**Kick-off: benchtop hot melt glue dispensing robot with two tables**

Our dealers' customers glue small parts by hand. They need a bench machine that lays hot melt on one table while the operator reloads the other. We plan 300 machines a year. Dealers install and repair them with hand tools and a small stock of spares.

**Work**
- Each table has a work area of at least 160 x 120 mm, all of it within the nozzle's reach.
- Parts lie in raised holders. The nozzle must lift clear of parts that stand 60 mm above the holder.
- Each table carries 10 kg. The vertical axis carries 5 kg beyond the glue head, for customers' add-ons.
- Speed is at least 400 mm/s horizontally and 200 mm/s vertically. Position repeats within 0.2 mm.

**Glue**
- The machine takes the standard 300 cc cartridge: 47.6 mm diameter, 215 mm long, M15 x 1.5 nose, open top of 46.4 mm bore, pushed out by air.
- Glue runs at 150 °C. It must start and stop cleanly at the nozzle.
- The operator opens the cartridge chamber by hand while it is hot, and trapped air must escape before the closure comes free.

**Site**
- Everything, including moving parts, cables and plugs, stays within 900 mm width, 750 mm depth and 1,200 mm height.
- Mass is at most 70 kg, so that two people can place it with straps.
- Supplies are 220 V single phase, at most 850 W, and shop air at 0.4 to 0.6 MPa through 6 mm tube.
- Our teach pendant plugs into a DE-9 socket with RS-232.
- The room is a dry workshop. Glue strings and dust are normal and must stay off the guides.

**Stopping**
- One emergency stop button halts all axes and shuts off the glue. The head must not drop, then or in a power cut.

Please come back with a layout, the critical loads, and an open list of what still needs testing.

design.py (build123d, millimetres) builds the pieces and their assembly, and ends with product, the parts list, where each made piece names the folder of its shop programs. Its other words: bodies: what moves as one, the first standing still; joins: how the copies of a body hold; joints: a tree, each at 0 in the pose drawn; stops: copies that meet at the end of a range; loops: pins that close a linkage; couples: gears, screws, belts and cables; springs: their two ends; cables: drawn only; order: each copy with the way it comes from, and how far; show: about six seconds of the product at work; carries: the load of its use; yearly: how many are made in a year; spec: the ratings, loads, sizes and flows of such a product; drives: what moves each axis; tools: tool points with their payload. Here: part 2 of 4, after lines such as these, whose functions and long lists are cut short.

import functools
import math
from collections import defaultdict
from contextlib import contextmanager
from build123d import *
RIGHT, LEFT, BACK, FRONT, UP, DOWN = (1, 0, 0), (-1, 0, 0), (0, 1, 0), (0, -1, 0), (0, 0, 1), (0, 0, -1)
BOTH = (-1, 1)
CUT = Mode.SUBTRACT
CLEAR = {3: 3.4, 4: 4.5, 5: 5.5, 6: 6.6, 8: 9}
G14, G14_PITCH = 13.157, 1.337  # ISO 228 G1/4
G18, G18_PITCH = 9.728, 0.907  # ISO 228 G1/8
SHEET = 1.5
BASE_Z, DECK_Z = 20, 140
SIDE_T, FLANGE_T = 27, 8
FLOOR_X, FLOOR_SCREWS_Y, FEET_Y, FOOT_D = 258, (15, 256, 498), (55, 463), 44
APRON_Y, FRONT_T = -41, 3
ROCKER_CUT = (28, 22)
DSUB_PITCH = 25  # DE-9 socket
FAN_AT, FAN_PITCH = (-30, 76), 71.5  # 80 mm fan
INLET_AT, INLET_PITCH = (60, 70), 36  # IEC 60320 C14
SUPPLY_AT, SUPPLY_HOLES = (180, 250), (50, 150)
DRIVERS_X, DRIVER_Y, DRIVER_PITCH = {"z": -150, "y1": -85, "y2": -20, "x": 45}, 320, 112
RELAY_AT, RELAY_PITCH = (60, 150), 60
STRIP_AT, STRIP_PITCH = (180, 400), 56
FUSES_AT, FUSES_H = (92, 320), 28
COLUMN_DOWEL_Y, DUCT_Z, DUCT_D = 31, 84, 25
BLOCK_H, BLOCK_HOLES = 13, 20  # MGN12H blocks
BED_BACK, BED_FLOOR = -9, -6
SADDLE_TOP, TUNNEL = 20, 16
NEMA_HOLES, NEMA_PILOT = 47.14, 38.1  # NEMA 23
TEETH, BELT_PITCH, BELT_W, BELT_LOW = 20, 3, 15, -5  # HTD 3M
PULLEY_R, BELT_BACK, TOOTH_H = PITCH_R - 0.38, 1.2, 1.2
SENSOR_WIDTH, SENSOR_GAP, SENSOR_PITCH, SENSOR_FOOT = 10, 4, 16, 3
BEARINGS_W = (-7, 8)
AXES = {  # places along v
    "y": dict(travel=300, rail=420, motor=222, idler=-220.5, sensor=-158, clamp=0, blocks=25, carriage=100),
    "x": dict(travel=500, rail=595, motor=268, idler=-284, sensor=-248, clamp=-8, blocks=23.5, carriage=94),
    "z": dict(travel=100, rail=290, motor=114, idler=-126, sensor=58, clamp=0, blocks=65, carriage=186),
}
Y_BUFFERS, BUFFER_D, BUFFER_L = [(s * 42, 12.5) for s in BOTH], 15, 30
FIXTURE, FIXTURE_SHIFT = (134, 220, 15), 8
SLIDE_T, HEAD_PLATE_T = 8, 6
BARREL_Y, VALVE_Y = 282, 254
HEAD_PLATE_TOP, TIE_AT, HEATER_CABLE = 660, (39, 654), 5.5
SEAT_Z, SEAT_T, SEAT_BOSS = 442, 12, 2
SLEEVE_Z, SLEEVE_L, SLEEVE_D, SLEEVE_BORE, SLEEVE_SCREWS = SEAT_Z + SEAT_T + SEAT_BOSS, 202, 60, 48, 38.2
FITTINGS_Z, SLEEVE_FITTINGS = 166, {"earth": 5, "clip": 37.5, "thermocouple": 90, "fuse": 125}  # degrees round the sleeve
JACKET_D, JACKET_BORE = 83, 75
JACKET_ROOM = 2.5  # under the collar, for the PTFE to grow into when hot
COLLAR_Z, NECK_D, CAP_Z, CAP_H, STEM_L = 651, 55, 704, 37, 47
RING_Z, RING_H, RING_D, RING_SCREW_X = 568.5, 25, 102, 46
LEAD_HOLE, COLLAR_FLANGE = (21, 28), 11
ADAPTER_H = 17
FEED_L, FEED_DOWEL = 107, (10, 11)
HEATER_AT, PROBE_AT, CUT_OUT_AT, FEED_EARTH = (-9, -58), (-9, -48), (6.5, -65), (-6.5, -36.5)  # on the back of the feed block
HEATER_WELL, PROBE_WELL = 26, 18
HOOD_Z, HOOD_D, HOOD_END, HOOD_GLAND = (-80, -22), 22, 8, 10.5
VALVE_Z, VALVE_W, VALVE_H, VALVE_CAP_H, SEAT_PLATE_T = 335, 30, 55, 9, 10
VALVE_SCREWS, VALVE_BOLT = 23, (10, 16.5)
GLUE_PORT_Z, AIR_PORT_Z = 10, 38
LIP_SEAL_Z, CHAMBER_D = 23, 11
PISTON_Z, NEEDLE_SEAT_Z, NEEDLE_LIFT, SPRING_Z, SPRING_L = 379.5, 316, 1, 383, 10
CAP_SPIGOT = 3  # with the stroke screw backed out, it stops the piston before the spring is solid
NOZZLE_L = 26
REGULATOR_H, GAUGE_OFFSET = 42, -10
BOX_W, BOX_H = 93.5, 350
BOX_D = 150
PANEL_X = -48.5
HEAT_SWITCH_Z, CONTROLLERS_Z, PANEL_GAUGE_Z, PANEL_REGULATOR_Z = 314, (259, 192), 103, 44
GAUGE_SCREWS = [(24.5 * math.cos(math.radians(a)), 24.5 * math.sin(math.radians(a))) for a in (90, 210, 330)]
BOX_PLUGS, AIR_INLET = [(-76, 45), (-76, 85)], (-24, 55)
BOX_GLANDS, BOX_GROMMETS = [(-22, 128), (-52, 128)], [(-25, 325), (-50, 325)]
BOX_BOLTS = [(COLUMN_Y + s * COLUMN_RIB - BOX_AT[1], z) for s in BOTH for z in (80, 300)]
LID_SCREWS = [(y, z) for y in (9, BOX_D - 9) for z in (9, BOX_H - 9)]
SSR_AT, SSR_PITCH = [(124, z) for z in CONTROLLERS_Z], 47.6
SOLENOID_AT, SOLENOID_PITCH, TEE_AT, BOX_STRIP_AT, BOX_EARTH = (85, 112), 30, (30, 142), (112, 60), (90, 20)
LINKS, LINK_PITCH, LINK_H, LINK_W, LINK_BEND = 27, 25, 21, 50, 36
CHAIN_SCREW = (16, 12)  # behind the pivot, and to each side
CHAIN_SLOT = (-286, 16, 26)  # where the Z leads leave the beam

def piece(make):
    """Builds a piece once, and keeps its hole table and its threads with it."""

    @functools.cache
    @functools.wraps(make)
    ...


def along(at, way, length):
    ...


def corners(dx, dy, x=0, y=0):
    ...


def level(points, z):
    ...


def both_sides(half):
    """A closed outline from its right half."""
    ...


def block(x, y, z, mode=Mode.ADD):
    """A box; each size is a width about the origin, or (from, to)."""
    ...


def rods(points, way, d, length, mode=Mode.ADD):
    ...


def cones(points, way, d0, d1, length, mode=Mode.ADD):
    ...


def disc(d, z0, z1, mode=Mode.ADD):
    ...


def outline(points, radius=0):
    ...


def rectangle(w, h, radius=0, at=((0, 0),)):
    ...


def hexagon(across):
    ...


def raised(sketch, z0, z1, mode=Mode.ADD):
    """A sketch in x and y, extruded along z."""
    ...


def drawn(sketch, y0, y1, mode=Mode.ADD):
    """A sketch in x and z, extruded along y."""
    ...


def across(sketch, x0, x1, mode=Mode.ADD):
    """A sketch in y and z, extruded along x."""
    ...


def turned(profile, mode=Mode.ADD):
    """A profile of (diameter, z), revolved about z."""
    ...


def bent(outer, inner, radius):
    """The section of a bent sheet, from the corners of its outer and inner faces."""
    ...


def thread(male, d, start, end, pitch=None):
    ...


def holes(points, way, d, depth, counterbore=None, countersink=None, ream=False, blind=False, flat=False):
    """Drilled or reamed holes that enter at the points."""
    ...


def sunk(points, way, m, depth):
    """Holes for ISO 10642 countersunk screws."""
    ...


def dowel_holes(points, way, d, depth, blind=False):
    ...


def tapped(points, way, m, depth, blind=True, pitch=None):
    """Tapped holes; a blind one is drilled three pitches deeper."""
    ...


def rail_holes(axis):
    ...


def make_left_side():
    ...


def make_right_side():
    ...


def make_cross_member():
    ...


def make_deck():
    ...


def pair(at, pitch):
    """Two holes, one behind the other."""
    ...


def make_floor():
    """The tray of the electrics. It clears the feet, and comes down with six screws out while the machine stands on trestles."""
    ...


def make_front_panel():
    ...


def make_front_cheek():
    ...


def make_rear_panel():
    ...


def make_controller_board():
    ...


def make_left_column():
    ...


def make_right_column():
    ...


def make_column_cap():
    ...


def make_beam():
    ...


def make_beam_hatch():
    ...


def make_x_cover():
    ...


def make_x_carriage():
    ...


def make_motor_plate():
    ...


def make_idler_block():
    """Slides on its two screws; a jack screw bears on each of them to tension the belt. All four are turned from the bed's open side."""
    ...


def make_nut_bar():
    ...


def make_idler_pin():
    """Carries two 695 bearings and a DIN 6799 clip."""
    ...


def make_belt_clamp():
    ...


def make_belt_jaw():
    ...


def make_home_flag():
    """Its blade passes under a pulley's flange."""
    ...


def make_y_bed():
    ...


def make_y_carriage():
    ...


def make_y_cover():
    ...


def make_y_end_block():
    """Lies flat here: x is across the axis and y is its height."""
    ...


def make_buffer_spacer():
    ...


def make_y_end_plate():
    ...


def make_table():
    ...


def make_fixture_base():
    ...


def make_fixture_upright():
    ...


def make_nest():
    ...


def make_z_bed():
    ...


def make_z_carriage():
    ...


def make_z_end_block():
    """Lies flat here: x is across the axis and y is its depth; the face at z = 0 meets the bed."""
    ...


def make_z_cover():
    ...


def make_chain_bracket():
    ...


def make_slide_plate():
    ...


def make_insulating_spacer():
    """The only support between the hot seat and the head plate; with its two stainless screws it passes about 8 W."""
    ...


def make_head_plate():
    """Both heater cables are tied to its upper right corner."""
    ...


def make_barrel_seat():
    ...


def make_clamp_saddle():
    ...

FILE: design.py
@piece
def make_clamp_ring():
    """The front half of the clamp; its screws draw it across a 1 mm gap onto the jacket."""
    with BuildPart() as part:
        disc(RING_D, -RING_H / 2, RING_H / 2)
        disc(JACKET_D, -RING_H / 2, RING_H / 2, CUT)
        block(RING_D + 2, (-0.5, RING_D), RING_H, CUT)
        holes([(s * RING_SCREW_X, -30, 0) for s in BOTH], BACK, CLEAR[4], 29.5, counterbore=(7.6, 18))
    return part.part


CAP_THREAD, CAP_PITCH, CAP_CORE, MOUTH_DEPTH = 54, 2, 51.8, 22  # M54 x 2
FUNNEL = round((CAP_CORE - SLEEVE_BORE) / 2 / math.tan(math.radians(30)), 1)  # leads the cartridge in
SLEEVE_MOUTH = [(d, SLEEVE_L - z) for d, z in ((CAP_THREAD, 0), (CAP_THREAD, MOUTH_DEPTH - 3), (CAP_THREAD + 0.6, MOUTH_DEPTH - 3), (CAP_THREAD + 0.6, MOUTH_DEPTH),
                                               (CAP_CORE, MOUTH_DEPTH), (SLEEVE_BORE, MOUTH_DEPTH + FUNNEL))]


def radial(angle):
    return (math.cos(math.radians(angle)), math.sin(math.radians(angle)), 0)


@piece
def make_heat_sleeve():
    with BuildPart() as part:
        turned([(SLEEVE_BORE, 0), (SLEEVE_D, 0), (SLEEVE_D, SLEEVE_L), *SLEEVE_MOUTH])
        thread(False, CAP_THREAD, SLEEVE_L, SLEEVE_MOUTH[1][1], CAP_PITCH)
        tapped(level(corners(SLEEVE_SCREWS, SLEEVE_SCREWS), 0), UP, 3, 8)
        for angle in SLEEVE_FITTINGS.values():
            tapped([along((0, 0, FITTINGS_Z), radial(angle), SLEEVE_D / 2)], radial(angle + 180), 4, 6.2, blind=False)
    return part.part


JACKET_L = COLLAR_Z - SEAT_Z - SEAT_T - JACKET_ROOM


@piece
def make_jacket():
    with BuildPart() as part:
        turned([(JACKET_BORE + 1, 0), (JACKET_D, 0), (JACKET_D, JACKET_L), (JACKET_BORE + 1, JACKET_L), (JACKET_BORE, JACKET_L - 0.5), (JACKET_BORE, 0.5)])
    return part.part


NECK_Z = SLEEVE_Z + SLEEVE_L
NECK_H = CAP_Z - NECK_Z
NUT_FLANGE, NUT_D, NUT_BORE, NUT_ROOF, HUB_D, HUB_TOP, SWIVEL_D = 56, 51.2, 48.2, (22, 29), 20, 42, 12  # heights above the sleeve
GRIP_SCREWS, GRIP_SINK, PLUG_RING = corners(24, 24), 15, 15.3
COLLAR = [(JACKET_BORE - 1.4, -6), (JACKET_BORE - 0.4, -5.5), (JACKET_BORE - 0.4, 0), (JACKET_D, 0), (JACKET_D, COLLAR_FLANGE - 1), (JACKET_D - 2, COLLAR_FLANGE)]
COLLAR_BORE = [(SLEEVE_D + 0.7, -6), (SLEEVE_D + 0.1, -5.7), (SLEEVE_D + 0.1, NECK_Z - COLLAR_Z), (NUT_FLANGE + 0.5, NECK_Z - COLLAR_Z), (NUT_FLANGE + 0.5, COLLAR_FLANGE)]
COLLAR_SCREW_Z = 3.5


@piece
def make_collar():
    """Stays on the sleeve, with the heater's lead through it."""
    with BuildPart() as part:
        turned(COLLAR + COLLAR_BORE[::-1])
        holes([(*LEAD_HOLE, COLLAR_FLANGE)], DOWN, 8, COLLAR_FLANGE + 6)
        for s in BOTH:
            tapped([(s * JACKET_D / 2, 0, COLLAR_SCREW_Z)], (-s, 0, 0), 4, 11.6, blind=False)
    return part.part


NUT_SKIRT = [(CAP_THREAD - 2.6, -18), (CAP_THREAD, -16.7), (CAP_THREAD, -3), (NUT_D, -3), (NUT_D, 0), (NUT_FLANGE, 0)]
NUT_CROWN = [(NUT_FLANGE, 2), (NUT_D, 2), (NUT_D, NUT_ROOF[1] - 1), (NUT_D - 2, NUT_ROOF[1]), (HUB_D, NUT_ROOF[1]), (HUB_D, HUB_TOP - 1), (HUB_D - 2, HUB_TOP)]
NUT_INSIDE = [(NUT_BORE + 1.4, NUT_SKIRT[0][1]), (NUT_BORE, NUT_SKIRT[1][1]), (NUT_BORE, NUT_ROOF[0])]
NUT_BEARING = [(SWIVEL_D + 1, HUB_TOP), (SWIVEL_D, HUB_TOP - 0.5), (SWIVEL_D, NUT_ROOF[0])]


@piece
def make_cap_nut():
    """A union nut that carries the air's 1440 N (0.85 MPa) on 15 mm of metal thread, and turns round the stem, so that plug, cartridge and hose stand still.
    The plug's ring leaves the cartridge with 13 mm of thread still in, and the air goes out by the vent. With the cap off, the cartridge stands 15 proud of the collar."""
    with BuildPart() as part:
        turned(NUT_SKIRT + NUT_CROWN + NUT_BEARING + NUT_INSIDE[::-1])
        thread(True, CAP_THREAD, NUT_SKIRT[2][1], NUT_SKIRT[0][1], CAP_PITCH)
        tapped(level(GRIP_SCREWS, NUT_ROOF[1]), DOWN, 4, NUT_ROOF[1] - NUT_ROOF[0], blind=False)
        holes([(0, NUT_D / 2, -1.5)], FRONT, 2, 2)  # vent
    return part.part


CAP_PLUG = [(44, 10), (46.2, 12), (46.2, PLUG_RING - 1.7), (42.2, PLUG_RING - 1.7), (42.2, PLUG_RING + 1.7), (46.2, PLUG_RING + 1.7), (46.2, NUT_ROOF[0] - 1),
            (HUB_D, NUT_ROOF[0] - 1), (HUB_D, NUT_ROOF[0])]


@piece
def make_cap_plug():
    """Seals in the mouth of the cartridge, and bears on the nut by a small boss."""
    low, top = CAP_PLUG[0][1], CAP_PLUG[-1][1]
    with BuildPart() as part:
        turned([(0, low), *CAP_PLUG, (0, top)])
        tapped([(0, 0, top)], DOWN, G18, top - low, blind=False, pitch=G18_PITCH)
    return part.part


NECK_FOOT = 2.5
NECK_BORE = [(NUT_D + 0.4, NECK_FOOT), (NUT_D + 0.4, NUT_ROOF[1]), (HUB_D + 0.2, NUT_ROOF[1]), (HUB_D + 0.2, NECK_H)]


@piece
def make_barrel_neck():
    """An insulating shroud over the hot nut; it comes off with the cap."""
    with BuildPart() as part:
        turned([(NECK_D, NECK_H), (NECK_D, NECK_FOOT), *NECK_BORE])
        holes(level(GRIP_SCREWS, NECK_H), DOWN, CLEAR[4], NECK_H - NUT_ROOF[1])
    return part.part


BARREL_CAP = [(HUB_D - 1.2, -3), (HUB_D - 0.2, -2.5), (HUB_D - 0.2, 0), (NECK_D, 0), (NECK_D, CAP_H - 1), (NECK_D - 2, CAP_H)]
STEM_D, CAP_BORE = 14, 14.5


@piece
def make_barrel_cap():
    """The cool grip by which the nut is turned; it bears no pressure."""
    with BuildPart() as part:
        turned([(CAP_BORE, BARREL_CAP[0][1]), *BARREL_CAP, (CAP_BORE, CAP_H)])
        holes(level(GRIP_SCREWS, CAP_H), DOWN, CLEAR[4], CAP_H, counterbore=(7.5, GRIP_SINK))
    return part.part


def seal_nose(ring, root):
    """A spigot for a 10 mm bore, with the groove of a 7.5 x 1.5 O-ring."""
    return [(9, ring - 3), (9.94, ring - 2), (9.94, ring - 1), (7.6, ring - 1), (7.6, ring + 1), (9.94, ring + 1), (9.94, root)]


NOSE_RING, PASSAGE = -39.5, 4.5
STEM_SEAT, STEM_COLLAR = (z - NECK_H - CAP_H for z in (NUT_ROOF[0], HUB_TOP + 0.2))
STEM_FOOT = [(8.4, STEM_SEAT - 11), (G18, STEM_SEAT - 10.3), (G18, STEM_SEAT - 2), (8.4, STEM_SEAT - 2), (8.4, STEM_SEAT), (SWIVEL_D - 0.08, STEM_SEAT),
             (SWIVEL_D - 0.08, STEM_COLLAR), (STEM_D, STEM_COLLAR)]
STEM_HEAD = [(d, STEM_L + z) for d, z in ((11, 11), (G14, 10), (G14, 2.5), (11, 2.5), (11, 0), (STEM_D, 0))]
STEM_KEY, STEM_KEY_DEPTH, STEM_BORES, STEM_STEP = 5, 6, (5.1, 7), -22


@piece
def make_air_stem():
    """Runs in the nut's hub, which lifts it by its collar. A hexagon key in its foot holds it while plug and regulator go on with thread sealant."""
    (small, large), foot = STEM_BORES, STEM_FOOT[0][1]
    with BuildPart() as part:
        turned([(small, foot), *STEM_FOOT, *STEM_HEAD[::-1], (large, STEM_HEAD[0][1]), (large, STEM_STEP), (small, STEM_STEP - 0.35)])
        raised(hexagon(STEM_KEY), foot, foot + STEM_KEY_DEPTH, CUT)
        thread(True, G18, STEM_FOOT[2][1], foot, G18_PITCH)
        thread(True, G14, STEM_HEAD[2][1], STEM_HEAD[0][1], G14_PITCH)
    return part.part


ADAPTER = seal_nose(NOSE_RING, -28) + [(12, -28), (14, -27), (14, 0)]


@piece
def make_outlet_adapter():
    """A hollow bolt: it takes the cartridge's M15 x 1.5 nose, and holds the feed block under the seat."""
    with BuildPart() as part:
        raised(hexagon(24), 0, ADAPTER_H)
        turned([(0, ADAPTER[0][1]), *ADAPTER, (0, 0)])
        disc(PASSAGE, ADAPTER[0][1], ADAPTER_H, CUT)
        thread(True, 14, -12, -28, 1.5)
        tapped([(0, 0, ADAPTER_H)], DOWN, 15, 8.5, pitch=1.5)
    return part.part


# ---------------------------------------------------------------- needle valve

FEED_FRONT, FEED_BACK = VALVE_Y + VALVE_W / 2 - BARREL_Y, 17
HOOD_SCREWS, WELL_SCREW_Y = [(10.5, HOOD_Z[0] + HOOD_END / 2), (-10.5, HOOD_Z[1] - HOOD_END / 2)], 11


def on_back(points, off=0):
    return [(x, FEED_BACK + off, z) for x, z in points]


@piece
def make_feed_block():
    valve = VALVE_Z - SEAT_Z
    with BuildPart() as part:
        block(VALVE_W, (FEED_FRONT, FEED_BACK), (-FEED_L, 0))
        tapped([(0, 0, 0)], DOWN, 14, 16.5, pitch=1.5)  # passages and wells
        holes([(0, 0, -21)], DOWN, 10, 10, countersink=11, ream=True, blind=True)
        holes([(0, 0, -31)], DOWN, 8.5, -31 - valve - GLUE_PORT_Z + 2, blind=True)
        holes([(0, FEED_FRONT, valve + GLUE_PORT_Z)], BACK, 4, 10, blind=True)
        dowel_holes([(*FEED_DOWEL, 0)], DOWN, 2.98, 7, blind=True)
        tapped([(s * VALVE_BOLT[0], FEED_FRONT, valve + VALVE_BOLT[1]) for s in BOTH], BACK, 4, 11)
        holes(on_back([HEATER_AT]), FRONT, 6.1, HEATER_WELL, blind=True)
        holes(on_back([PROBE_AT]), FRONT, 3.1, PROBE_WELL, blind=True)
        tapped([(-VALVE_W / 2, WELL_SCREW_Y, z) for _, z in (HEATER_AT, PROBE_AT)], RIGHT, 3, VALVE_W / 2 + HEATER_AT[0])
        tapped(on_back([CUT_OUT_AT, FEED_EARTH]), FRONT, 4, 8.5)
        tapped(on_back(HOOD_SCREWS), FRONT, 3, 9)
    return part.part


@piece
def make_terminal_hood():
    """Covers the valve heater's leads, its thermal fuse and the earth screw; its gland grips the cable."""
    low, top = HOOD_Z
    with BuildPart() as part:
        block(VALVE_W, (FEED_BACK, FEED_BACK + HOOD_D), HOOD_Z)
        drawn(rectangle(VALVE_W - 5, top - low - 2 * HOOD_END, 4.2, [(0, (low + top) / 2)]), FEED_BACK, FEED_BACK + HOOD_D - 2, CUT)
        holes(on_back(HOOD_SCREWS), BACK, CLEAR[3], HOOD_D)
        tapped(on_back([(0, low)], HOOD_GLAND), UP, 12, HOOD_END, blind=False, pitch=1.5)
    return part.part


@piece
def make_valve_body():
    half = VALVE_W / 2
    with BuildPart() as part:
        raised(rectangle(VALVE_W, VALVE_W, 1), 0, VALVE_H)
        holes([(0, 0, VALVE_H)], DOWN, 20, 11, countersink=21, ream=True, blind=True, flat=True)  # cylinder
        holes([(0, 0, VALVE_H - 11)], DOWN, 8, 12, countersink=8.8, ream=True, blind=True, flat=True)
        holes([(0, 0, 32)], DOWN, 4.3, 5)
        holes([(0, 0, 0)], UP, CHAMBER_D, LIP_SEAL_Z - 1, counterbore=(CHAMBER_D + 4, 1.2), ream=True, blind=True, flat=True)  # wider than the seal, which so passes the port untouched
        holes([(0, 0, LIP_SEAL_Z - 1)], UP, 9, 5, countersink=9.9, ream=True, blind=True, flat=True)  # the seal's seat
        holes([(0, half, GLUE_PORT_Z)], FRONT, 4, 12, counterbore=(8.2, 1.2), blind=True)
        holes([(0, -half, 35.5)], BACK, 5, 13, blind=True)  # weep hole
        tapped([(-half, 0, AIR_PORT_Z)], RIGHT, 5, 5)
        holes([(-8, 0, VALVE_H - 11)], DOWN, 2, 5, blind=True)  # air riser
        holes([(s * VALVE_BOLT[0], -half, VALVE_BOLT[1]) for s in BOTH], BACK, CLEAR[4], VALVE_W, counterbore=(7.4, 4.2))
        tapped(level(corners(VALVE_SCREWS, VALVE_SCREWS), VALVE_H), DOWN, 3, 8)
        tapped(level(corners(VALVE_SCREWS, VALVE_SCREWS), 0), UP, 3, 8)
    return part.part


@piece
def make_valve_cap():
    roof = SPRING_Z + SPRING_L - VALVE_Z - VALVE_H
    with BuildPart() as part:
        raised(rectangle(VALVE_W, VALVE_W, 1), 0, VALVE_CAP_H)
        disc(19.9, -CAP_SPIGOT, 0)
        holes([(0, 0, -CAP_SPIGOT)], UP, 13, roof + CAP_SPIGOT, blind=True, flat=True)  # spring seat
        tapped([(0, 0, roof)], UP, 6, VALVE_CAP_H - roof, blind=False)
        holes([(VALVE_W / 2, 0, 1.8)], LEFT, 1.5, 9)  # breather, in the free right side
        holes(level(corners(VALVE_SCREWS, VALVE_SCREWS), 0), UP, CLEAR[3], VALVE_CAP_H)
    return part.part


STROKE_SCREW = [(4.6, 0), (6, 0.7), (6, 19), (4.7, 19), (4.7, 21.5), (13, 21.5), (13, 38), (11, 39)]


@piece
def make_stroke_screw():
    with BuildPart() as part:
        turned([(0, 0), *STROKE_SCREW, (0, STROKE_SCREW[-1][1])])
        thread(True, 6, 19, 0)
    return part.part


PISTON = [(7.2, -6), (7.94, -5.4), (7.94, -4.4), (6.22, -4.4), (6.22, -3), (7.94, -3), (7.94, 0), (19.1, 0), (19.9, 0.4), (19.9, 2), (17.34, 2), (17.34, 4), (19.9, 4), (19.9, 6)]
PISTON_FLOOR, PISTON_BORE = SPRING_Z - PISTON_Z, 3.03


@piece
def make_piston():
    """Both greased rings are squeezed 11%, as in air cylinders."""
    with BuildPart() as part:
        turned([(PISTON_BORE, -6), *PISTON, (13, 6), (13, PISTON_FLOOR), (PISTON_BORE, PISTON_FLOOR)])
    return part.part


SEAT_CONE, NEEDLE_TIP_D = [(3, 2.7), (3.6, 3)], 0.8  # the seat's throat admits a grinding point
NEEDLE_TIP_Z = NEEDLE_SEAT_Z + SEAT_CONE[0][1] - (SEAT_CONE[0][0] - NEEDLE_TIP_D) / 2
NEEDLE_TOP_Z = SPRING_Z + 3
NEEDLE_D, NEEDLE_L, NEEDLE_SHOULDER = 4, NEEDLE_TOP_Z - NEEDLE_TIP_Z, PISTON_Z - 6 - NEEDLE_TIP_Z
NEEDLE = [(NEEDLE_TIP_D, 0), (NEEDLE_D, (NEEDLE_D - NEEDLE_TIP_D) / 2), (NEEDLE_D, NEEDLE_SHOULDER), (3, NEEDLE_SHOULDER), (3, NEEDLE_L - 0.3), (2.4, NEEDLE_L)]


@piece
def make_needle():
    with BuildPart() as part:
        turned([(0, 0), *NEEDLE, (0, NEEDLE_L)])
        thread(True, 3, NEEDLE_L, NEEDLE_L - 5)  # a nut draws the piston onto the shoulder
    return part.part


@piece
def make_needle_seat():
    """The needle shuts on it metal to metal; both cones are ground after hardening."""
    with BuildPart() as part:
        turned([(SEAT_CONE[0][0], 0), (7.03, 0), (7.03, 2.6), (6.4, 3), *SEAT_CONE[::-1]])
    return part.part


SEAT_END = NEEDLE_SEAT_Z - VALVE_Z
SEAT_BOSS_PROFILE = [(10.6, SEAT_END), (12, SEAT_END + 0.7), (12, -SEAT_PLATE_T - 2), (10.4, -SEAT_PLATE_T - 2), (10.4, -SEAT_PLATE_T)]
GLAND_D, WAIST_D = CHAMBER_D - 0.08, 8.5
SEAT_SPIGOT = [(GLAND_D, 0), (GLAND_D, GLUE_PORT_Z - 3), (WAIST_D, GLUE_PORT_Z - 3), (WAIST_D, GLUE_PORT_Z + 3), (GLAND_D, GLUE_PORT_Z + 3), (GLAND_D, LIP_SEAL_Z - 2),
               (GLAND_D - 1, LIP_SEAL_Z - 1.5), (8.8, LIP_SEAL_Z - 1.5), (8.8, LIP_SEAL_Z - 0.2)]


@piece
def make_seat_plate():
    """Its spigot is the gland that shuts the lip seal in; the glue enters it by a waist and a cross hole."""
    top = SEAT_SPIGOT[-1][1]
    with BuildPart() as part:
        block(VALVE_W, VALVE_W, (-SEAT_PLATE_T, 0))
        turned([(0, SEAT_END), *SEAT_BOSS_PROFILE, *SEAT_SPIGOT, (0, top)])
        disc(5.5, SEAT_END, top, CUT)
        holes([(0, WAIST_D / 2, GLUE_PORT_Z)], FRONT, 3.5, WAIST_D)
        disc(7, SEAT_END, SEAT_END + 3, CUT)
        thread(True, 12, -SEAT_PLATE_T - 2, SEAT_END, 1)
        holes(level(corners(VALVE_SCREWS, VALVE_SCREWS), 0), DOWN, CLEAR[3], SEAT_PLATE_T)
    return part.part


@piece
def make_nozzle_nut():
    with BuildPart() as part:
        raised(hexagon(15), -10, 6)
        turned([(14.6, -10), (18, -8.3), (18, -10)], CUT)
        tapped([(0, 0, 6)], DOWN, 12, 7.5, pitch=1)
        disc(5.2, -10, 0, CUT)
    return part.part


NOZZLE = [(1.6, -NOZZLE_L), (5, 7 - NOZZLE_L), (5, -4.5), (10.4, -4.5), (10.4, 0)]


@piece
def make_nozzle():
    with BuildPart() as part:
        turned([(0.6, -NOZZLE_L), *NOZZLE, (2, 0), (2, 4.4 - NOZZLE_L), (0.6, 4 - NOZZLE_L)])
    return part.part


# ---------------------------------------------------------------- side box

BOX_LIP, BOX_SEAM = 15, 0.4
BOX_STUDS = [p for at in SSR_AT for p in pair(at, SSR_PITCH)] + pair(SOLENOID_AT, SOLENOID_PITCH) + pair(BOX_STRIP_AT, STRIP_PITCH) + [TEE_AT, BOX_EARTH]


@piece
def make_side_box():
    """A tray that stands on edge: its floor lies on the column, and its front wall is the control panel."""
    t, w, d, h, zone = SHEET, BOX_W, BOX_D, BOX_H, 2 * SHEET
    with BuildPart() as part:
        raised(bent([(-w, BOX_LIP), (-w, 0), (0, 0), (0, d), (-w, d), (-w, d - BOX_LIP)], [(t - w, BOX_LIP), (t - w, t), (-t, t), (-t, d - t), (t - w, d - t), (t - w, d - BOX_LIP)], t), zone + 1, h - zone - 1)
        drawn(bent([(-w, 0), (0, 0), (0, h), (-w, h)], [(-w, t), (-t, t), (-t, h - t), (-w, h - t)], t), zone + 1, d - zone - 1)
        for y in (0, d - t):  # the walls close the corners
            block((zone + 1 - w, -zone - 1), (y, y + t), (0, h))
        for z in (0, h - t):
            block((-w, -zone - 1), (t + BOX_SEAM, d - t - BOX_SEAM), (z, z + t))
        drawn(rectangle(*ROCKER_CUT, 0, [(PANEL_X, HEAT_SWITCH_Z)]), 0, t, CUT)
        drawn(rectangle(45.4, 45.4, 0, [(PANEL_X, z) for z in CONTROLLERS_Z]), 0, t, CUT)  # 1/16 DIN cut-outs
        holes([(PANEL_X, 0, PANEL_GAUGE_Z)], BACK, 41, t)
        holes([(PANEL_X + x, 0, PANEL_GAUGE_Z + z) for x, z in GAUGE_SCREWS], BACK, CLEAR[3], t)
        holes([(PANEL_X, 0, PANEL_REGULATOR_Z)], BACK, 26.5, t)
        holes(level(BOX_PLUGS, h), DOWN, 16.4, t)
        holes([(*AIR_INLET, h)], DOWN, 12.4, t)
        holes(level(BOX_GLANDS, 0), UP, 12.4, t)
        holes([(x, d, z) for x, z in BOX_GROMMETS], FRONT, 10, t)
        holes([(0, y, z) for y, z in BOX_BOLTS], LEFT, CLEAR[5], t)
        holes([(0, y, z) for y, z in BOX_STUDS], LEFT, 4, t)
        holes([(-w, y, z) for y, z in LID_SCREWS], RIGHT, 4.2, t)
    return part.part


@piece
def make_box_lid():
    with BuildPart() as part:
        raised(rectangle(BOX_D, BOX_H, 2, [(BOX_D / 2, BOX_H / 2)]), 0, SHEET)
        holes(level(LID_SCREWS, SHEET), DOWN, CLEAR[3], SHEET)
        holes([(*BOX_EARTH, SHEET)], DOWN, 4, SHEET)
        raised(rectangle(70, 3, 1.4, [(BOX_D / 2, z + 8 * k) for z in (40, 280) for k in range(5)]), 0, SHEET, CUT)  # vents
    return part.part


# ---------------------------------------------------------------- standard parts

CAP_HEAD = {3: 5.5, 4: 7, 5: 8.5, 6: 10}
BUTTON_HEAD = {3: 5.7, 4: 7.6, 5: 9.5, 6: 10.5}
KEY = {3: 2, 4: 2.5, 5: 3, 6: 4}


@piece
def make_screw(standard, m, length):
    with BuildPart() as part:
        shank = [(0, -length), (0.76 * m, -length), (m, 0.12 * m - length)]
        top, start, key = 0, 0, KEY[m]
        if standard == "ISO4762":
            top, d, key = m, CAP_HEAD[m], max(m - 1, 2.5)
            turned(shank + [(m, 0), (d, 0), (d, 0.9 * m), (0.9 * d, m), (0, m)])
        elif standard == "ISO7380":
            top, d = 0.55 * m, BUTTON_HEAD[m]
            turned(shank + [(m, 0), (d, 0), (d, 0.15 * top), (0.85 * d, 0.55 * top), (0.5 * d, top), (0, top)])
        elif standard == "ISO10642":
            start = -0.62 * m
            turned(shank + [(m, start), (2.24 * m, 0), (0, 0)])
        else:
            key = m / 2
            turned(shank + [(m, 0), (0, 0)])
        if standard == "ISO4017":
            raised(hexagon(CAP_HEAD[m]), 0, round(0.67 * m, 1))
        else:
            raised(hexagon(key), top - 0.45 * m, top, CUT)
        thread(True, m, start, -length)
    return part.part


@piece
def make_nut(d, pitch, flats, height):
    with BuildPart() as part:
        raised(hexagon(flats), 0, height)
        disc(d, 0, height, CUT)
        thread(False, d, 0, height, pitch)
    return part.part


@piece
def make_clinch_nut():
    with BuildPart() as part:
        turned([(3, -0.9), (4.2, -0.9), (4.2, 0), (6.3, 0), (6.3, 1.5), (3, 1.5)])
        thread(False, 3, -0.9, 1.5)
    return part.part


@piece
def make_ring(bore, outside, length):
    with BuildPart() as part:
        disc(outside, 0, length)
        disc(bore, 0, length, CUT)
    return part.part


@piece
def make_pin(d, length):
    with BuildPart() as part:
        turned([(0, 0), (0.8 * d, 0), (d, 0.1 * d), (d, length - 0.1 * d), (0.8 * d, length), (0, length)])
    return part.part


@piece
def make_stud(length):
    with BuildPart() as part:
        turned([(0, 0), (4, 0), (4, length - 0.5), (3.1, length), (0, length)])
    return part.part


@piece
def make_o_ring(bore, cord):
    with BuildPart() as part:
        Torus((bore + cord) / 2, cord / 2)
    return part.part


@piece
def make_e_clip():
    with BuildPart() as part:
        disc(7, 0, 0.6)
        disc(3.2, 0, 0.6, CUT)
        block((0, 4), 2.7, (0, 0.6), CUT)
    return part.part


@piece
def make_buffer_pad():
    with BuildPart() as part:
        cones([(0, 0, 0)], DOWN, 10, 8.4, 3)
    return part.part


@piece
def make_buffer(d, length, shank):
    with BuildPart() as part:
        disc(d, 0, length)
        disc(4, -shank, 0)
        thread(True, 4, 0, -shank)
    return part.part


@piece
def make_foot():
    with BuildPart() as part:
        turned([(0, -BASE_Z), (38, -BASE_Z), (FOOT_D, 0), (8, 0), (8, 12), (0, 12)])
        thread(True, 8, 0, 12)
    return part.part


@piece
def make_gland():
    with BuildPart() as part:
        turned([(0, -8), (12, -8), (12, 5.5), (16.7, 5.5), (16.7, 16), (12, 22), (0, 22)])
        raised(hexagon(15), 0, 3.5)
        disc(6.5, -8, 22, CUT)
        thread(True, 12, 0, -8, 1.5)
    return part.part


@piece
def make_grommet():
    with BuildPart() as part:
        turned([(6.4, 1.5), (13, 1.5), (13, 0), (10, 0), (10, -SHEET), (11.4, -SHEET), (10, -SHEET - 1.5), (6.4, -SHEET - 1.5)])
    return part.part


@piece
def make_duct_bush():
    with BuildPart() as part:
        turned([(23, 1.5), (29, 1.5), (29, 0), (DUCT_D + 0.08, 0), (DUCT_D + 0.08, 1 - SIDE_T), (DUCT_D - 0.6, -SIDE_T), (DUCT_D - 0.6, -SIDE_T - 5), (21, -SIDE_T - 5), (21, 0.5)])
    return part.part


@piece
def make_column_grommet():
    with BuildPart() as part:
        turned([(22, 0.9), (29, 0.9), (29, 0), (DUCT_D, 0), (DUCT_D, -4), (DUCT_D + 1.4, -4), (DUCT_D, -5.5), (22, -5.5)])
    return part.part


@piece
def make_slot_grommet():
    w, h = CHAIN_SLOT[1:]
    with BuildPart() as part:
        for lip, z0, z1 in ((2, 0, 1), (0, -4, 0), (0.6, -5, -4)):
            raised(rectangle(w + 2 * lip, h + 2 * lip, 4.2 + lip), z0, z1)
        raised(rectangle(w - 3, h - 3, 2.7), -5, 1, CUT)
    return part.part


@piece
def make_lead_bush():
    with BuildPart() as part:
        turned([(5.5, 1), (10, 1), (10, 0), (8.1, 0), (8.1, -10), (7.2, -10.5), (5.5, -10.5)])
    return part.part


# ---------------------------------------------------------------- bought drive parts

def rail_section(play=0):
    return outline(both_sides([(6 + play, 8 + play), (6 + play, 6.8), (5 + play, 5.8), (6 + play, 4.8), (6 + play, 0)]))


@piece
def make_rail(axis):
    with BuildPart() as part:
        drawn(rail_section(), -AXES[axis]["rail"] / 2, AXES[axis]["rail"] / 2)
        holes([(0, v, 8) for v in rail_holes(axis)], DOWN, 3.5, 8, counterbore=(6, 4.5))
    return part.part


@piece
def make_rail_block():
    with BuildPart() as part:
        block(27, 32.4, (3, BLOCK_H))
        block(26, 45.4, (3, BLOCK_H - 0.5))  # ball returns and wipers
        drawn(rail_section(0.02), -23, 23, CUT)
        for at in level(corners(BLOCK_HOLES, BLOCK_HOLES), BLOCK_H):
            rods([at], DOWN, 3, 3.8, CUT)
            thread(False, 3, at, along(at, DOWN, 3.8))
    return part.part


@piece
def make_stepper(length, brake=0):
    with BuildPart() as part:
        raised(rectangle(56.4, 56.4, 4), -length, 0)
        raised(rectangle(14, 14, 3, corners(52, 52)), -length, -5, CUT)
        disc(NEMA_PILOT, 0, 1.6)
        if brake:
            disc(50, -length - brake, -length)
        block((28, 32), 16, (-26, -16))  # keyed socket
        disc(8.06, -6, 1.6, CUT)
        disc(30.1, -48.05, -5.95, CUT)
        holes(level(corners(NEMA_HOLES, NEMA_HOLES), 0), DOWN, 4.8, 5)
    return part.part


@piece
def make_rotor():
    with BuildPart() as part:
        turned([(0, -48), (30, -48), (30, -6), (8, -6), (8, 20.5), (7, 21), (0, 21)])
        block((3.5, 5), 8, (3, 21), CUT)
    return part.part


def toothed_wheel():
    low, high = BELT_LOW - 1, BELT_LOW + BELT_W + 1
    disc(2 * PULLEY_R, low, high)
    with Locations((0, 0, (low + high) / 2)), PolarLocations(PULLEY_R - 0.3, TEETH, 180 / TEETH):
        Cylinder(0.95, high - low, mode=CUT)
    disc(23, low - 1, low)
    disc(23, high, high + 1)


SET_SCREW_W = -10.5


@piece
def make_pulley():
    with BuildPart() as part:
        toothed_wheel()
        disc(18, -14, BELT_LOW - 2)
        disc(8, -14, TUNNEL, CUT)
        rods([(9, 0, SET_SCREW_W)], LEFT, 4, 6, CUT)
        thread(False, 4, (9, 0, SET_SCREW_W), (3.4, 0, SET_SCREW_W))
    return part.part


@piece
def make_idler():
    with BuildPart() as part:
        toothed_wheel()
        disc(11, BED_BACK, TUNNEL, CUT)
        disc(12.99, BED_BACK, BEARINGS_W[0] + 4, CUT)
        disc(12.99, BEARINGS_W[1], TUNNEL, CUT)
    return part.part


@piece
def make_belt(axis):
    a, b = AXES[axis]["motor"], AXES[axis]["idler"]
    with BuildPart() as part:
        with BuildSketch(Plane.XY.offset(BELT_LOW)):
            with Locations((0, (a + b) / 2)):
                SlotCenterToCenter(a - b, 2 * (PULLEY_R + BELT_BACK), 90)
                SlotCenterToCenter(a - b, 2 * PULLEY_R, 90, mode=CUT)
        extrude(amount=BELT_W)
    return part.part

@piece
def make_home_sensor():
    with BuildPart() as part:
        block(SENSOR_WIDTH, 24, (0, SENSOR_FOOT))
        block(SENSOR_WIDTH, 6, (SENSOR_FOOT, 12))
        block(SENSOR_GAP, 6, (4, 12), CUT)
        holes(level(pair((0, 0), SENSOR_PITCH), SENSOR_FOOT), DOWN, 3.2, SENSOR_FOOT)
    return part.part


def chain_cheeks(x, inner, toward):
    """One end of a link: inner cheeks with pins, or outer cheeks with eyes."""
    r, wall = LINK_H / 2, LINK_W / 2
    for s in BOTH:
        y0, y1 = (wall - 5, wall - 2.55) if inner else (wall - 2.45, wall)
        rods([(x, s * y0, 0)], (0, s, 0), LINK_H, y1 - y0)
        block((x, x + (r + 1) * toward), (s * y0, s * y1), LINK_H)
        rods([(x, s * y0, 0)], (0, s, 0), 7 if inner else 7.08, wall - y0, Mode.ADD if inner else CUT)


@piece
def make_chain_link():
    with BuildPart() as part:
        block((LINK_H / 2 + 0.4, LINK_PITCH - LINK_H / 2 - 0.4), LINK_W, LINK_H)
        block((4, LINK_PITCH - 4), LINK_W - 10.4, LINK_H)
        block((0, LINK_PITCH), LINK_W - 10, LINK_H - 6, CUT)
        chain_cheeks(0, False, 1)
        chain_cheeks(LINK_PITCH, True, -1)
    return part.part


@piece
def make_chain_end(inner):
    with BuildPart() as part:
        block((-20.5, -LINK_H / 2 - 0.4), LINK_W, LINK_H)
        block((-21, 0), LINK_W - 10, (3 - LINK_H / 2, LINK_H), CUT)
        chain_cheeks(0, inner, -1)
        sunk([(-CHAIN_SCREW[0], s * CHAIN_SCREW[1], 3 - LINK_H / 2) for s in BOTH], DOWN, 3, 3)
    return part.part


# ---------------------------------------------------------------- bought electrics; a panel's face is z = 0, with the body below

@piece
def make_supply():
    with BuildPart() as part:
        block(115, 215, (0, 30))
        block(95, (92, 108), (16, 30), CUT)  # terminal row
        rods([(10, -45, 30)], DOWN, 56, 1.5, CUT)
        for at in level(corners(*SUPPLY_HOLES), 0):
            rods([at], UP, 4, 5, CUT)
            thread(False, 4, at, along(at, UP, 5))
    return part.part


DRIVER_H = 75.5


@piece
def make_driver():
    with BuildPart() as part:
        block(34, 118, (0, 3))
        block(34, 100, (0, DRIVER_H - 8))
        for y in (-25, 25):  # signal plug; supply and motor plug
            block(12, (y - 18, y + 18), (0, DRIVER_H))
        across(rectangle(5, 55, 0, [(y, 35.5) for y in range(-40, 41, 10)]), 10, 17, CUT)
        holes(level(pair((0, 0), DRIVER_PITCH), 3), DOWN, 4.5, 3)
    return part.part


@piece
def make_stop_relay():
    with BuildPart() as part:
        block(34, 70, (0, 3))
        block(34, 48, (0, 47))
        holes(level(pair((0, 0), RELAY_PITCH), 3), DOWN, 4.4, 3)
    return part.part


@piece
def make_terminal_strip():
    with BuildPart() as part:
        block(22, 66, (0, 3))
        block(22, 44, (0, 17))
        holes(level(pair((0, 0), STRIP_PITCH), 3), DOWN, 4.4, 3)
    return part.part


@piece
def make_fuse_block():
    with BuildPart() as part:
        block(26, 66, (0, 3))
        block(26, 44, (0, FUSES_H))
        holes(level(pair((0, 0), STRIP_PITCH), 3), DOWN, 4.4, 3)
    return part.part


@piece
def make_fan():
    with BuildPart() as part:
        raised(rectangle(80, 80, 4), 0, 25)
        disc(76, 0, 25, CUT)
        disc(32, 1, 24)
        with Locations((0, 0, 12.5)), PolarLocations(27, 7):
            Box(24, 20, 1.2, rotation=(40, 0, 0))
        tapped(level(corners(FAN_PITCH, FAN_PITCH), 0), UP, 4, 25, blind=False)
    return part.part


def c13_section(tight=0):  # IEC 60320
    return outline(both_sides([(7, 12 + tight), (12 + tight, 7), (12 + tight, -4 - tight)]))


@piece
def make_mains_plug():
    with BuildPart() as part:
        raised(c13_section(0.02), -14, 4)
        raised(rectangle(28, 20, 4, [(0, 4)]), 4, 26)
        cones([(0, 4, 26)], UP, 16, 10, 14)
    return part.part


@piece
def make_mains_inlet():
    with BuildPart() as part:
        raised(rectangle(44, 35, 5), 0, 3)
        block(27, 31, (-22, 0))
        raised(c13_section(), -14, 3, CUT)
        block(20, (-14, -7), (2, 3), CUT)  # fuse drawer
        holes([(s * INLET_PITCH / 2, 0, 3) for s in BOTH], DOWN, CLEAR[3], 3)
    return part.part


@piece
def make_rocker_switch(panel):
    w, h = ROCKER_CUT[0] - 0.2, ROCKER_CUT[1] - 0.2
    with BuildPart() as part:
        raised(rectangle(31, 26, 1), 0, 2.5)
        raised(rectangle(w, h, 2), -24, 0)
        for s in BOTH:  # spring catches
            drawn(outline([(s * (w / 2 - 1), -panel), (s * (w / 2 + 0.6), -panel), (s * w / 2, -panel - 6), (s * (w / 2 - 1), -panel - 6)]), -4, 4)
            block((s * (w / 2 - 2.5), s * (w / 2 - 1)), 10, (-16, 0), CUT)
        block(22, 18, (-3, 2.5), CUT)
    return part.part


@piece
def make_rocker():
    with BuildPart() as part:
        drawn(outline([(-11, -3), (11, -3), (11, 3), (0, 3.6), (-11, 7)]), -9, 9)
    return part.part


@piece
def make_push_button():
    with BuildPart() as part:
        turned([(0, -30), (16, -30), (16, -14), (19, -14), (19, 0), (22, 0), (22, 0.8), (19, 2), (15, 2), (15, 1), (14.2, 1), (14.2, 2.2), (0, 2.2)])
        thread(True, 19, 0, -14, 1)
    return part.part


@piece
def make_stop_button():
    with BuildPart() as part:
        turned([(0, -38), (20, -38), (20, -14), (22, -14), (22, 0), (27, 0), (27, 5), (18, 6), (18, 12), (29, 13), (30, 15), (30, 20), (27, 23), (18, 25), (0, 25.5)])
        thread(True, 22, 0, -14, 1)
    return part.part


def d_shape(w, h):
    return outline(both_sides([(w / 2, h / 2), (w / 2 - 1.4, -h / 2)]), 2)


@piece
def make_pendant_socket():
    with BuildPart() as part:
        raised(rectangle(31, 12.5, 1), -3, 0)
        raised(d_shape(16.8, 7.9), 0, 6)
        raised(d_shape(15.8, 6.9), -3, 6, CUT)
        tapped([(s * DSUB_PITCH / 2, 0, 0) for s in BOTH], DOWN, 3, 3, blind=False)
    return part.part


@piece
def make_socket_insert():
    with BuildPart() as part:
        raised(d_shape(15.8, 6.9), -8, 6.2)
        rods([(2.77 * k, 1.4, 6.2) for k in range(-2, 3)] + [(2.77 * (k + 0.5), -1.4, 6.2) for k in range(-2, 2)], DOWN, 1.2, 5, CUT)
    return part.part


@piece
def make_jack_post():
    with BuildPart() as part:
        raised(hexagon(4.8), 0, 6 - FRONT_T)  # level with the shell, so that the plug goes home
        disc(3, -7, 0)
        disc(2.4, 0.5, 6, CUT)
        thread(True, 3, 0, -7)
    return part.part


CONTROLLER_KEYS = [(x, -15) for x in (-15, -5, 5, 15)]


@piece
def make_temperature_controller():
    with BuildPart() as part:
        raised(rectangle(48, 48, 1.5), 0, 7)
        chamfer(part.edges().group_by(Axis.Z)[-1], 1)
        block(45, 45, (-85, 0))
        raised(rectangle(32, 11, 1, [(-2, 13), (-2, 0)]), 6.4, 7, CUT)
        rods([(18.5, y, 7) for y in (16, 10, 4, -2)], DOWN, 2.4, 0.6, CUT)  # lamps
        for s in BOTH:  # vents in the case
            across(rectangle(24, 2, 0, [(0, z) for z in range(-70, -25, 6)]), s * 22.5 - 1, s * 22.5 + 1, CUT)
        raised(rectangle(42, 12, 1, [(0, -15)]), 6, 7, CUT)
    return part.part


@piece
def make_keypad():
    with BuildPart() as part:
        raised(rectangle(42, 12, 1, [(0, -15)]), 6, 7)
        rods(level(CONTROLLER_KEYS, 7), UP, 6, 1.2)
    return part.part


@piece
def make_panel_clip():
    with BuildPart() as part:
        block(50, 54, (-12, 0))
        block(45, 45, (-12, 0), CUT)
    return part.part


@piece
def make_solid_state_relay():
    with BuildPart() as part:
        block(44, 58, (0, 23))
        raised(rectangle(14, 20, 3, pair((0, 0), 54)), 4, 23, CUT)
        holes(level(pair((0, 0), SSR_PITCH), 4), DOWN, 4.5, 4)
    return part.part


@piece
def make_round_socket():
    with BuildPart() as part:
        turned([(0, -12), (12, -12), (12, -7), (16, -7), (16, 0), (19, 0), (19, 2), (16, 2), (16, 8), (0, 8)])
        thread(True, 16, 0, -7, 1)
        thread(True, 16, 2, 8, 1)
    return part.part


def flutes(d, z0, z1):
    """The grip of a coupling ring."""
    with Locations((0, 0, (z0 + z1) / 2)), PolarLocations(d / 2, 18):
        Box(0.8, 1, z1 - z0, mode=CUT)


def cable_clamp(width, thickness, z):
    """A connector's saddle, with its two screw heads."""
    block(width, thickness, (z, z + 6))
    rods([(s * (width / 2 - 1.8), 0, z + 3) for s in BOTH], FRONT, 3.2, thickness / 2 + 1.5)


@piece
def make_round_plug():
    with BuildPart() as part:
        turned([(0, 8), (16, 8), (16, 3), (18.5, 3), (18.5, 11), (15, 12), (15, 24), (11, 29), (11, 36), (0, 36)])
        flutes(18.5, 4, 10)
        cable_clamp(16, 6, 30)
        thread(False, 16, 3, 8, 1)
    return part.part


INLINE_L, INLINE_CUP = 70, 20


@piece
def make_inline_connector():
    with BuildPart() as part:
        turned([(0, 0), (10, 0), (10, 7), (14, 12), (14, 25), (18, 26), (18, 33), (15, 34), (15, 38), (17, 39), (17, 44), (14, 45), (14, 58), (10, 63), (10, INLINE_L), (0, INLINE_L)])
        flutes(18, 27, 32)
        for z in (0, INLINE_L - 6):
            cable_clamp(14, 5, z)
        for z in (0, INLINE_L - INLINE_CUP):
            disc(5.5, z, z + INLINE_CUP, CUT)
    return part.part


HEATER_Z, HEATER_L, HEATER_SCREWS = 4, 150, [(33, 25), (33, 125)]


@piece
def make_band_heater():
    with BuildPart() as part:
        disc(SLEEVE_D + 6, 0, HEATER_L)
        block(12, (29, 35.6), (0, HEATER_L))
        disc(SLEEVE_D, 0, HEATER_L, CUT)
        block(2, (0, 40), (0, HEATER_L), CUT)
        holes([(20, y, z) for y, z in HEATER_SCREWS], LEFT, CLEAR[3], 19, counterbore=(5.8, 14))
        tapped([(-1, y, z) for y, z in HEATER_SCREWS], LEFT, 3, 9, blind=False)
    return part.part


@piece
def make_barrel_thermocouple():
    with BuildPart() as part:
        raised(hexagon(7), 0, 3)
        disc(4, -5, 0)
        thread(True, 4, 0, -5)
    return part.part


LUG_T, CLIP_T, CLIP_EYE, CUT_OUT_TIP = 0.8, 0.6, (9, 2.3), (0, 21.5, 2.5)


@piece
def make_thermal_fuse():
    with BuildPart() as part:
        raised(rectangle(9, 15, 2, [(0, 3)]), 0, LUG_T)
        drawn(rectangle(5, 5, 1.5, [CUT_OUT_TIP[::2]]), 5.5, CUT_OUT_TIP[1])
        disc(4.3, 0, LUG_T, CUT)
    return part.part


@piece
def make_cable_clip():
    eye = [(CLIP_EYE[0], -4, CLIP_EYE[1])]
    with BuildPart() as part:
        block((-4.5, CLIP_EYE[0]), 8, (0, CLIP_T))
        rods(eye, BACK, HEATER_CABLE + 2 * CLIP_T, 8)
        rods(eye, BACK, HEATER_CABLE, 8, CUT)
        disc(4.3, 0, CLIP_T, CUT)
    return part.part


@piece
def make_cable_tie():
    """Round the edge of the head plate and two cables in front of it."""
    w, d = 2 * HEATER_CABLE + 2, HEAD_PLATE_T + HEATER_CABLE
    middle = [(w / 2 + 0.5, HEAD_PLATE_T - d / 2)]
    with BuildPart() as part:
        raised(rectangle(w + 2, d + 2, 2, middle), -1.25, 1.25)
        block((w + 1, w + 5), 4.5, 4.5)
        raised(rectangle(w, d, 1, middle), -3, 3, CUT)
    return part.part


@piece
def make_cartridge():
    with BuildPart() as part:
        turned([(0, 4), (8, 4), (8, -11.4), (13, -11.4), (13, -8), (15, -8), (15, 0), (44, 0), (47.6, 2), (47.6, 204), (46.4, 204), (46.4, 185), (0, 185)])
        thread(True, 15, 0, -8, 1.5)
    return part.part


@piece
def make_tape():
    with BuildPart() as part:
        block(FIXTURE[0], 28, (0, 0.3))
    return part.part


# ---------------------------------------------------------------- bought pneumatics

REGULATOR_SHOULDER = -18


@piece
def make_regulator():
    """Ports along z, knob toward -x, gauge port toward -y."""
    half = REGULATOR_H / 2
    with BuildPart() as part:
        across(rectangle(38, REGULATOR_H, 5), REGULATOR_SHOULDER, 11)
        rods([(11, 0, 0)], RIGHT, 23, 5)
        rods([(REGULATOR_SHOULDER, 0, 0)], LEFT, 26, 14)
        rods([(REGULATOR_SHOULDER, 0, 0)], LEFT, 20, 30)
        thread(True, 26, (REGULATOR_SHOULDER, 0, 0), (REGULATOR_SHOULDER - 14, 0, 0), 1.5)
        for s in BOTH:
            tapped([(0, 0, s * half)], (0, 0, -s), G14, 12, blind=False, pitch=G14_PITCH)
        tapped([(GAUGE_OFFSET, -19, 0)], BACK, G18, 8, blind=False, pitch=G18_PITCH)
        disc(5, -half, half, CUT)
    return part.part


@piece
def make_regulator_knob():
    with BuildPart() as part:
        turned([(20, 15), (28, 15), (28, 19), (27, 41), (24, 43), (0, 43), (0, 30), (20, 30)])
        with Locations((0, 0, 32)), PolarLocations(14.4, 12):
            Cylinder(1.4, 24, mode=CUT)
    return part.part


@piece
def make_regulator_nut():
    with BuildPart() as part:
        turned([(26, 0), (33, 0), (33, 4), (36, 4), (36, 11), (26, 11)])
        with Locations((0, 0, 7.5)), PolarLocations(19, 12):
            Cylinder(2, 7, mode=CUT)
        thread(False, 26, 0, 11, 1.5)
    return part.part


def gauge_face(z):
    """The well for the dial, and the pointer on its arbor."""
    disc(35, z - 4, z, CUT)
    disc(4, z - 4, z - 1.4)
    raised(Rot(0, 0, 222) * outline([(-8, -1.3), (15, -0.3), (15, 0.3), (-8, 1.3)]), z - 2.2, z - 1.6)


HEAD_GAUGE_H, PANEL_GAUGE_H = 29, 7


@piece
def make_head_gauge():
    with BuildPart() as part:
        turned([(0, -7), (G18, -7), (G18, 0), (14, 0), (14, 8), (38, 8), (41, 10), (41, HEAD_GAUGE_H - 1), (39, HEAD_GAUGE_H), (0, HEAD_GAUGE_H)])
        gauge_face(HEAD_GAUGE_H)
        thread(True, G18, 0, -7, G18_PITCH)
    return part.part


@piece
def make_panel_gauge():
    with BuildPart() as part:
        turned([(0, -36), (11, -36), (11, -20), (40.5, -20), (40.5, 0), (56, 0), (56, 2), (42, 2), (41, PANEL_GAUGE_H), (0, PANEL_GAUGE_H)])
        gauge_face(PANEL_GAUGE_H)
        holes(level(GAUGE_SCREWS, 2), DOWN, CLEAR[3], 2)
    return part.part


@piece
def make_dial():
    with BuildPart() as part:
        disc(35, -4, -3)
        disc(4, -4, -3, CUT)
        with Locations((0, 0, -3)), PolarLocations(14.5, 11, -45, 270, endpoint=True):
            Box(3, 0.6, 0.6, mode=CUT)
    return part.part


SLEEVE_VALVE_L = 56


@piece
def make_sleeve_valve():
    with BuildPart() as part:
        turned([(0, -9), (G14, -9), (G14, 0), (16, 0), (16, SLEEVE_VALVE_L), (0, SLEEVE_VALVE_L)])
        raised(hexagon(18), 2, 10)
        disc(6, -9, SLEEVE_VALVE_L, CUT)
        thread(True, G14, 0, -9, G14_PITCH)
        tapped([(0, 0, SLEEVE_VALVE_L)], DOWN, G14, 10, blind=False, pitch=G14_PITCH)
    return part.part


@piece
def make_valve_sleeve():
    with BuildPart() as part:
        with BuildSketch(Plane.XZ):
            with BuildLine():
                Polyline((13.5, 20), (13.5, 18), (11, 14), (8, 14), (8, 51), (11, 51), (13.5, 47), (13.5, 45))
                ThreePointArc((13.5, 45), (11, 32.5), (13.5, 20))
            make_face()
        revolve(axis=Axis.Z)
    return part.part


@piece
def make_straight_fitting(d, pitch):
    with BuildPart() as part:
        turned([(0, -7), (d, -7), (d, 0), (12, 0), (12, 20), (0, 20)])
        raised(hexagon(14), 0, 8)
        disc(4, -7, 20, CUT)
        disc(6, 10, 20, CUT)
        thread(True, d, 0, -7, pitch)
    return part.part


ELBOW_LEG = 18


@piece
def make_elbow(d, pitch, shank, height):
    """A push-in elbow for 6 mm tube, which enters along -x."""
    with BuildPart() as part:
        turned([(0, -shank), (d, -shank), (d, 0), (10, 0), (10, height), (0, height)])
        raised(hexagon(max(11, round(d + 2))), 0, 4)
        rods([(-6, 0, height)], RIGHT, 12, ELBOW_LEG + 6)
        fillet(part.edges().filter_by(GeomType.CIRCLE).filter_by(lambda e: abs(e.arc_center.X + 6) < 0.01), 0.8)
        disc(2.5, -shank, height, CUT)
        rods([(-2, 0, height)], RIGHT, 6, ELBOW_LEG + 2, CUT)
        rods([(ELBOW_LEG, 0, height)], LEFT, 9, 4, CUT)
        thread(True, d, 0, -shank, pitch)
    return part.part


@piece
def make_release_collar():
    with BuildPart() as part:
        turned([(6, -4), (9, -4), (9, 0), (11, 0), (11, 1.5), (13, 1.5), (13, 4), (6, 4)])
    return part.part


@piece
def make_solenoid_valve():
    with BuildPart() as part:
        block(27, 44, (0, 18))
        block(22, (22, 52), (0, 22))
        for s in BOTH:
            rods([(s * 13.5, 0, 9)], (s, 0, 0), 11, 8)
        holes(level(pair((0, 0), SOLENOID_PITCH), 18), DOWN, 4.3, 18)
    return part.part


@piece
def make_air_splitter():
    with BuildPart() as part:
        raised(outline(both_sides([(13, 18), (13, 0), (7, -8), (7, -18)]), 2), 0, 13)
        holes([(0, 0, 13)], DOWN, 4.3, 13)
    return part.part


# ---------------------------------------------------------------- parts list

EXTRUDED, PLATE, AL_SHEET, STEEL = "aluminium 6063-T6", "aluminium 6061-T6", "aluminium 5052-H32", "steel DC01"
SATIN, CREAM, BLACK, NICKEL = "#c6c8cc anodised aluminium", "#e6d596 plastic", "black plastic", "nickel"
PIECES, SHAPES = {}, {}


def made(make, material, finish=None):
    folder = make.__name__.removeprefix("make_")
    name = folder.replace("_", " ").capitalize()
    PIECES[name], SHAPES[name] = {"folder": folder, "material": material, "finish": finish or material}, make


def bought(name, label, make, *sizes, **facts):
    PIECES[name], SHAPES[name] = {"bought": label, **facts}, functools.partial(make, *sizes)
    return name


for make in (make_left_side, make_right_side, make_front_panel, make_left_column, make_right_column, make_beam, make_x_cover, make_x_carriage,
             make_y_bed, make_y_carriage, make_y_cover, make_z_bed, make_z_carriage):
    made(make, EXTRUDED, SATIN)
for make in (make_cross_member, make_deck, make_motor_plate, make_idler_block, make_belt_clamp, make_y_end_block, make_buffer_spacer, make_table, make_z_end_block,
             make_slide_plate, make_head_plate, make_barrel_seat, make_heat_sleeve, make_cap_plug, make_feed_block, make_terminal_hood, make_valve_body, make_valve_cap):
    made(make, PLATE, "aluminium")
for make in (make_front_cheek, make_column_cap, make_beam_hatch, make_z_cover):
    made(make, AL_SHEET, SATIN)
for make in (make_floor, make_rear_panel, make_side_box, make_box_lid):
    made(make, STEEL, "#d9dfda paint")
for make in (make_belt_jaw, make_nut_bar, make_home_flag, make_y_end_plate, make_chain_bracket):
    made(make, "stainless steel 304")
made(make_idler_pin, "alloy steel 42CrMo4", "blackened steel")
for make in (make_air_stem, make_outlet_adapter, make_stroke_screw):
    made(make, "stainless steel 303")
for make in (make_needle, make_needle_seat):
    made(make, "stainless steel 420")
for make in (make_cap_nut, make_piston, make_seat_plate, make_nozzle_nut, make_nozzle):
    made(make, "brass C360")
for make in (make_fixture_base, make_fixture_upright, make_nest):
    made(make, "ABS", CREAM)
for make in (make_clamp_saddle, make_clamp_ring):
    made(make, PLATE, "black")
for make in (make_collar, make_barrel_neck):
    made(make, "phenolic laminate", BLACK)
for make in (make_jacket, make_barrel_cap):
    made(make, "PTFE", "white plastic")
made(make_insulating_spacer, "phenolic laminate", "brown plastic")
made(make_controller_board, "FR4", "green plastic")

GUIDE, STEPPER, BRAKED = "MGN12H linear ball guide", "NEMA 23 stepper motor 57 x 56, 3 A, 1.26 N m", "NEMA 23 stepper motor 57 x 76, 3 A, 2 N m, with 24 V spring brake of at least 2 N m"
CHAIN, ROCKER, CONTROLLER = "cable chain 15 x 40 R40", "KCD4 lit rocker switch, double pole, 250 V 16 A", "temperature controller 48 x 48, 220 V, type K input, SSR output"
REGULATOR, GAUGE_40, SLIDE_VALVE, ELBOW = "air regulator G1/4, 0.05 to 0.85 MPa", "pressure gauge 40 mm, 1 MPa", "HSV-08 hand slide valve G1/4", "push-in elbow for 6 mm tube"
HOT_ELBOW = "nickel-plated brass push-in elbow M5 for 6 mm tube, FKM seals, 150 C"
for axis in AXES:
    bought(f"{axis.upper()} rail", GUIDE, make_rail, axis, finish="steel", grams=round(0.65 * AXES[axis]["rail"]))
    length = round(2 * (AXES[axis]["motor"] - AXES[axis]["idler"])) + TEETH * BELT_PITCH
    bought(f"{axis.upper()} belt", f"toothed belt HTD {length}-3M-15, steel cord", make_belt, axis, finish="black rubber", material="rubber", grams=round(0.04 * length))
bought("Rail block", GUIDE, make_rail_block, finish="steel", grams=54)
bought("Motor", STEPPER, make_stepper, 56, finish="black paint", grams=520)
bought("Rotor", STEPPER, make_rotor, finish="steel", grams=230)
bought("Brake motor", BRAKED, make_stepper, 76, 38, finish="black paint", grams=1180)
bought("Brake motor rotor", BRAKED, make_rotor, finish="steel", grams=270)
bought("Pulley", "toothed pulley HTD 3M, 20 teeth, 15 wide, bore 8", make_pulley, finish="aluminium", grams=14)
bought("Idler", "toothed idler pulley HTD 3M, 20 teeth, 15 wide", make_idler, finish="aluminium", grams=8)
bought("Bearing inner ring", "BEARING 695", make_ring, 5, 7.6, 4)
bought("Bearing outer ring", "BEARING 695", make_ring, 7.7, 13, 4)
bought("Bearing spacer", "steel spacer sleeve 5.1 x 7 x 11", make_ring, 5.1, 7, BEARINGS_W[1] - BEARINGS_W[0] - 4, finish="steel", grams=1.5)
bought("E-clip", "DIN6799 3.2", make_e_clip)
bought("Home sensor", f"optical slot sensor 24 V NPN, {SENSOR_GAP} mm gap, {SENSOR_WIDTH} wide", make_home_sensor, finish=BLACK, grams=5)
bought("Buffer pad", "FOOT 10x3", make_buffer_pad)
bought("Buffer", "rubber buffer 15 x 30 with M4 x 15 stud", make_buffer, BUFFER_D, BUFFER_L, 15, finish="black rubber", grams=10)
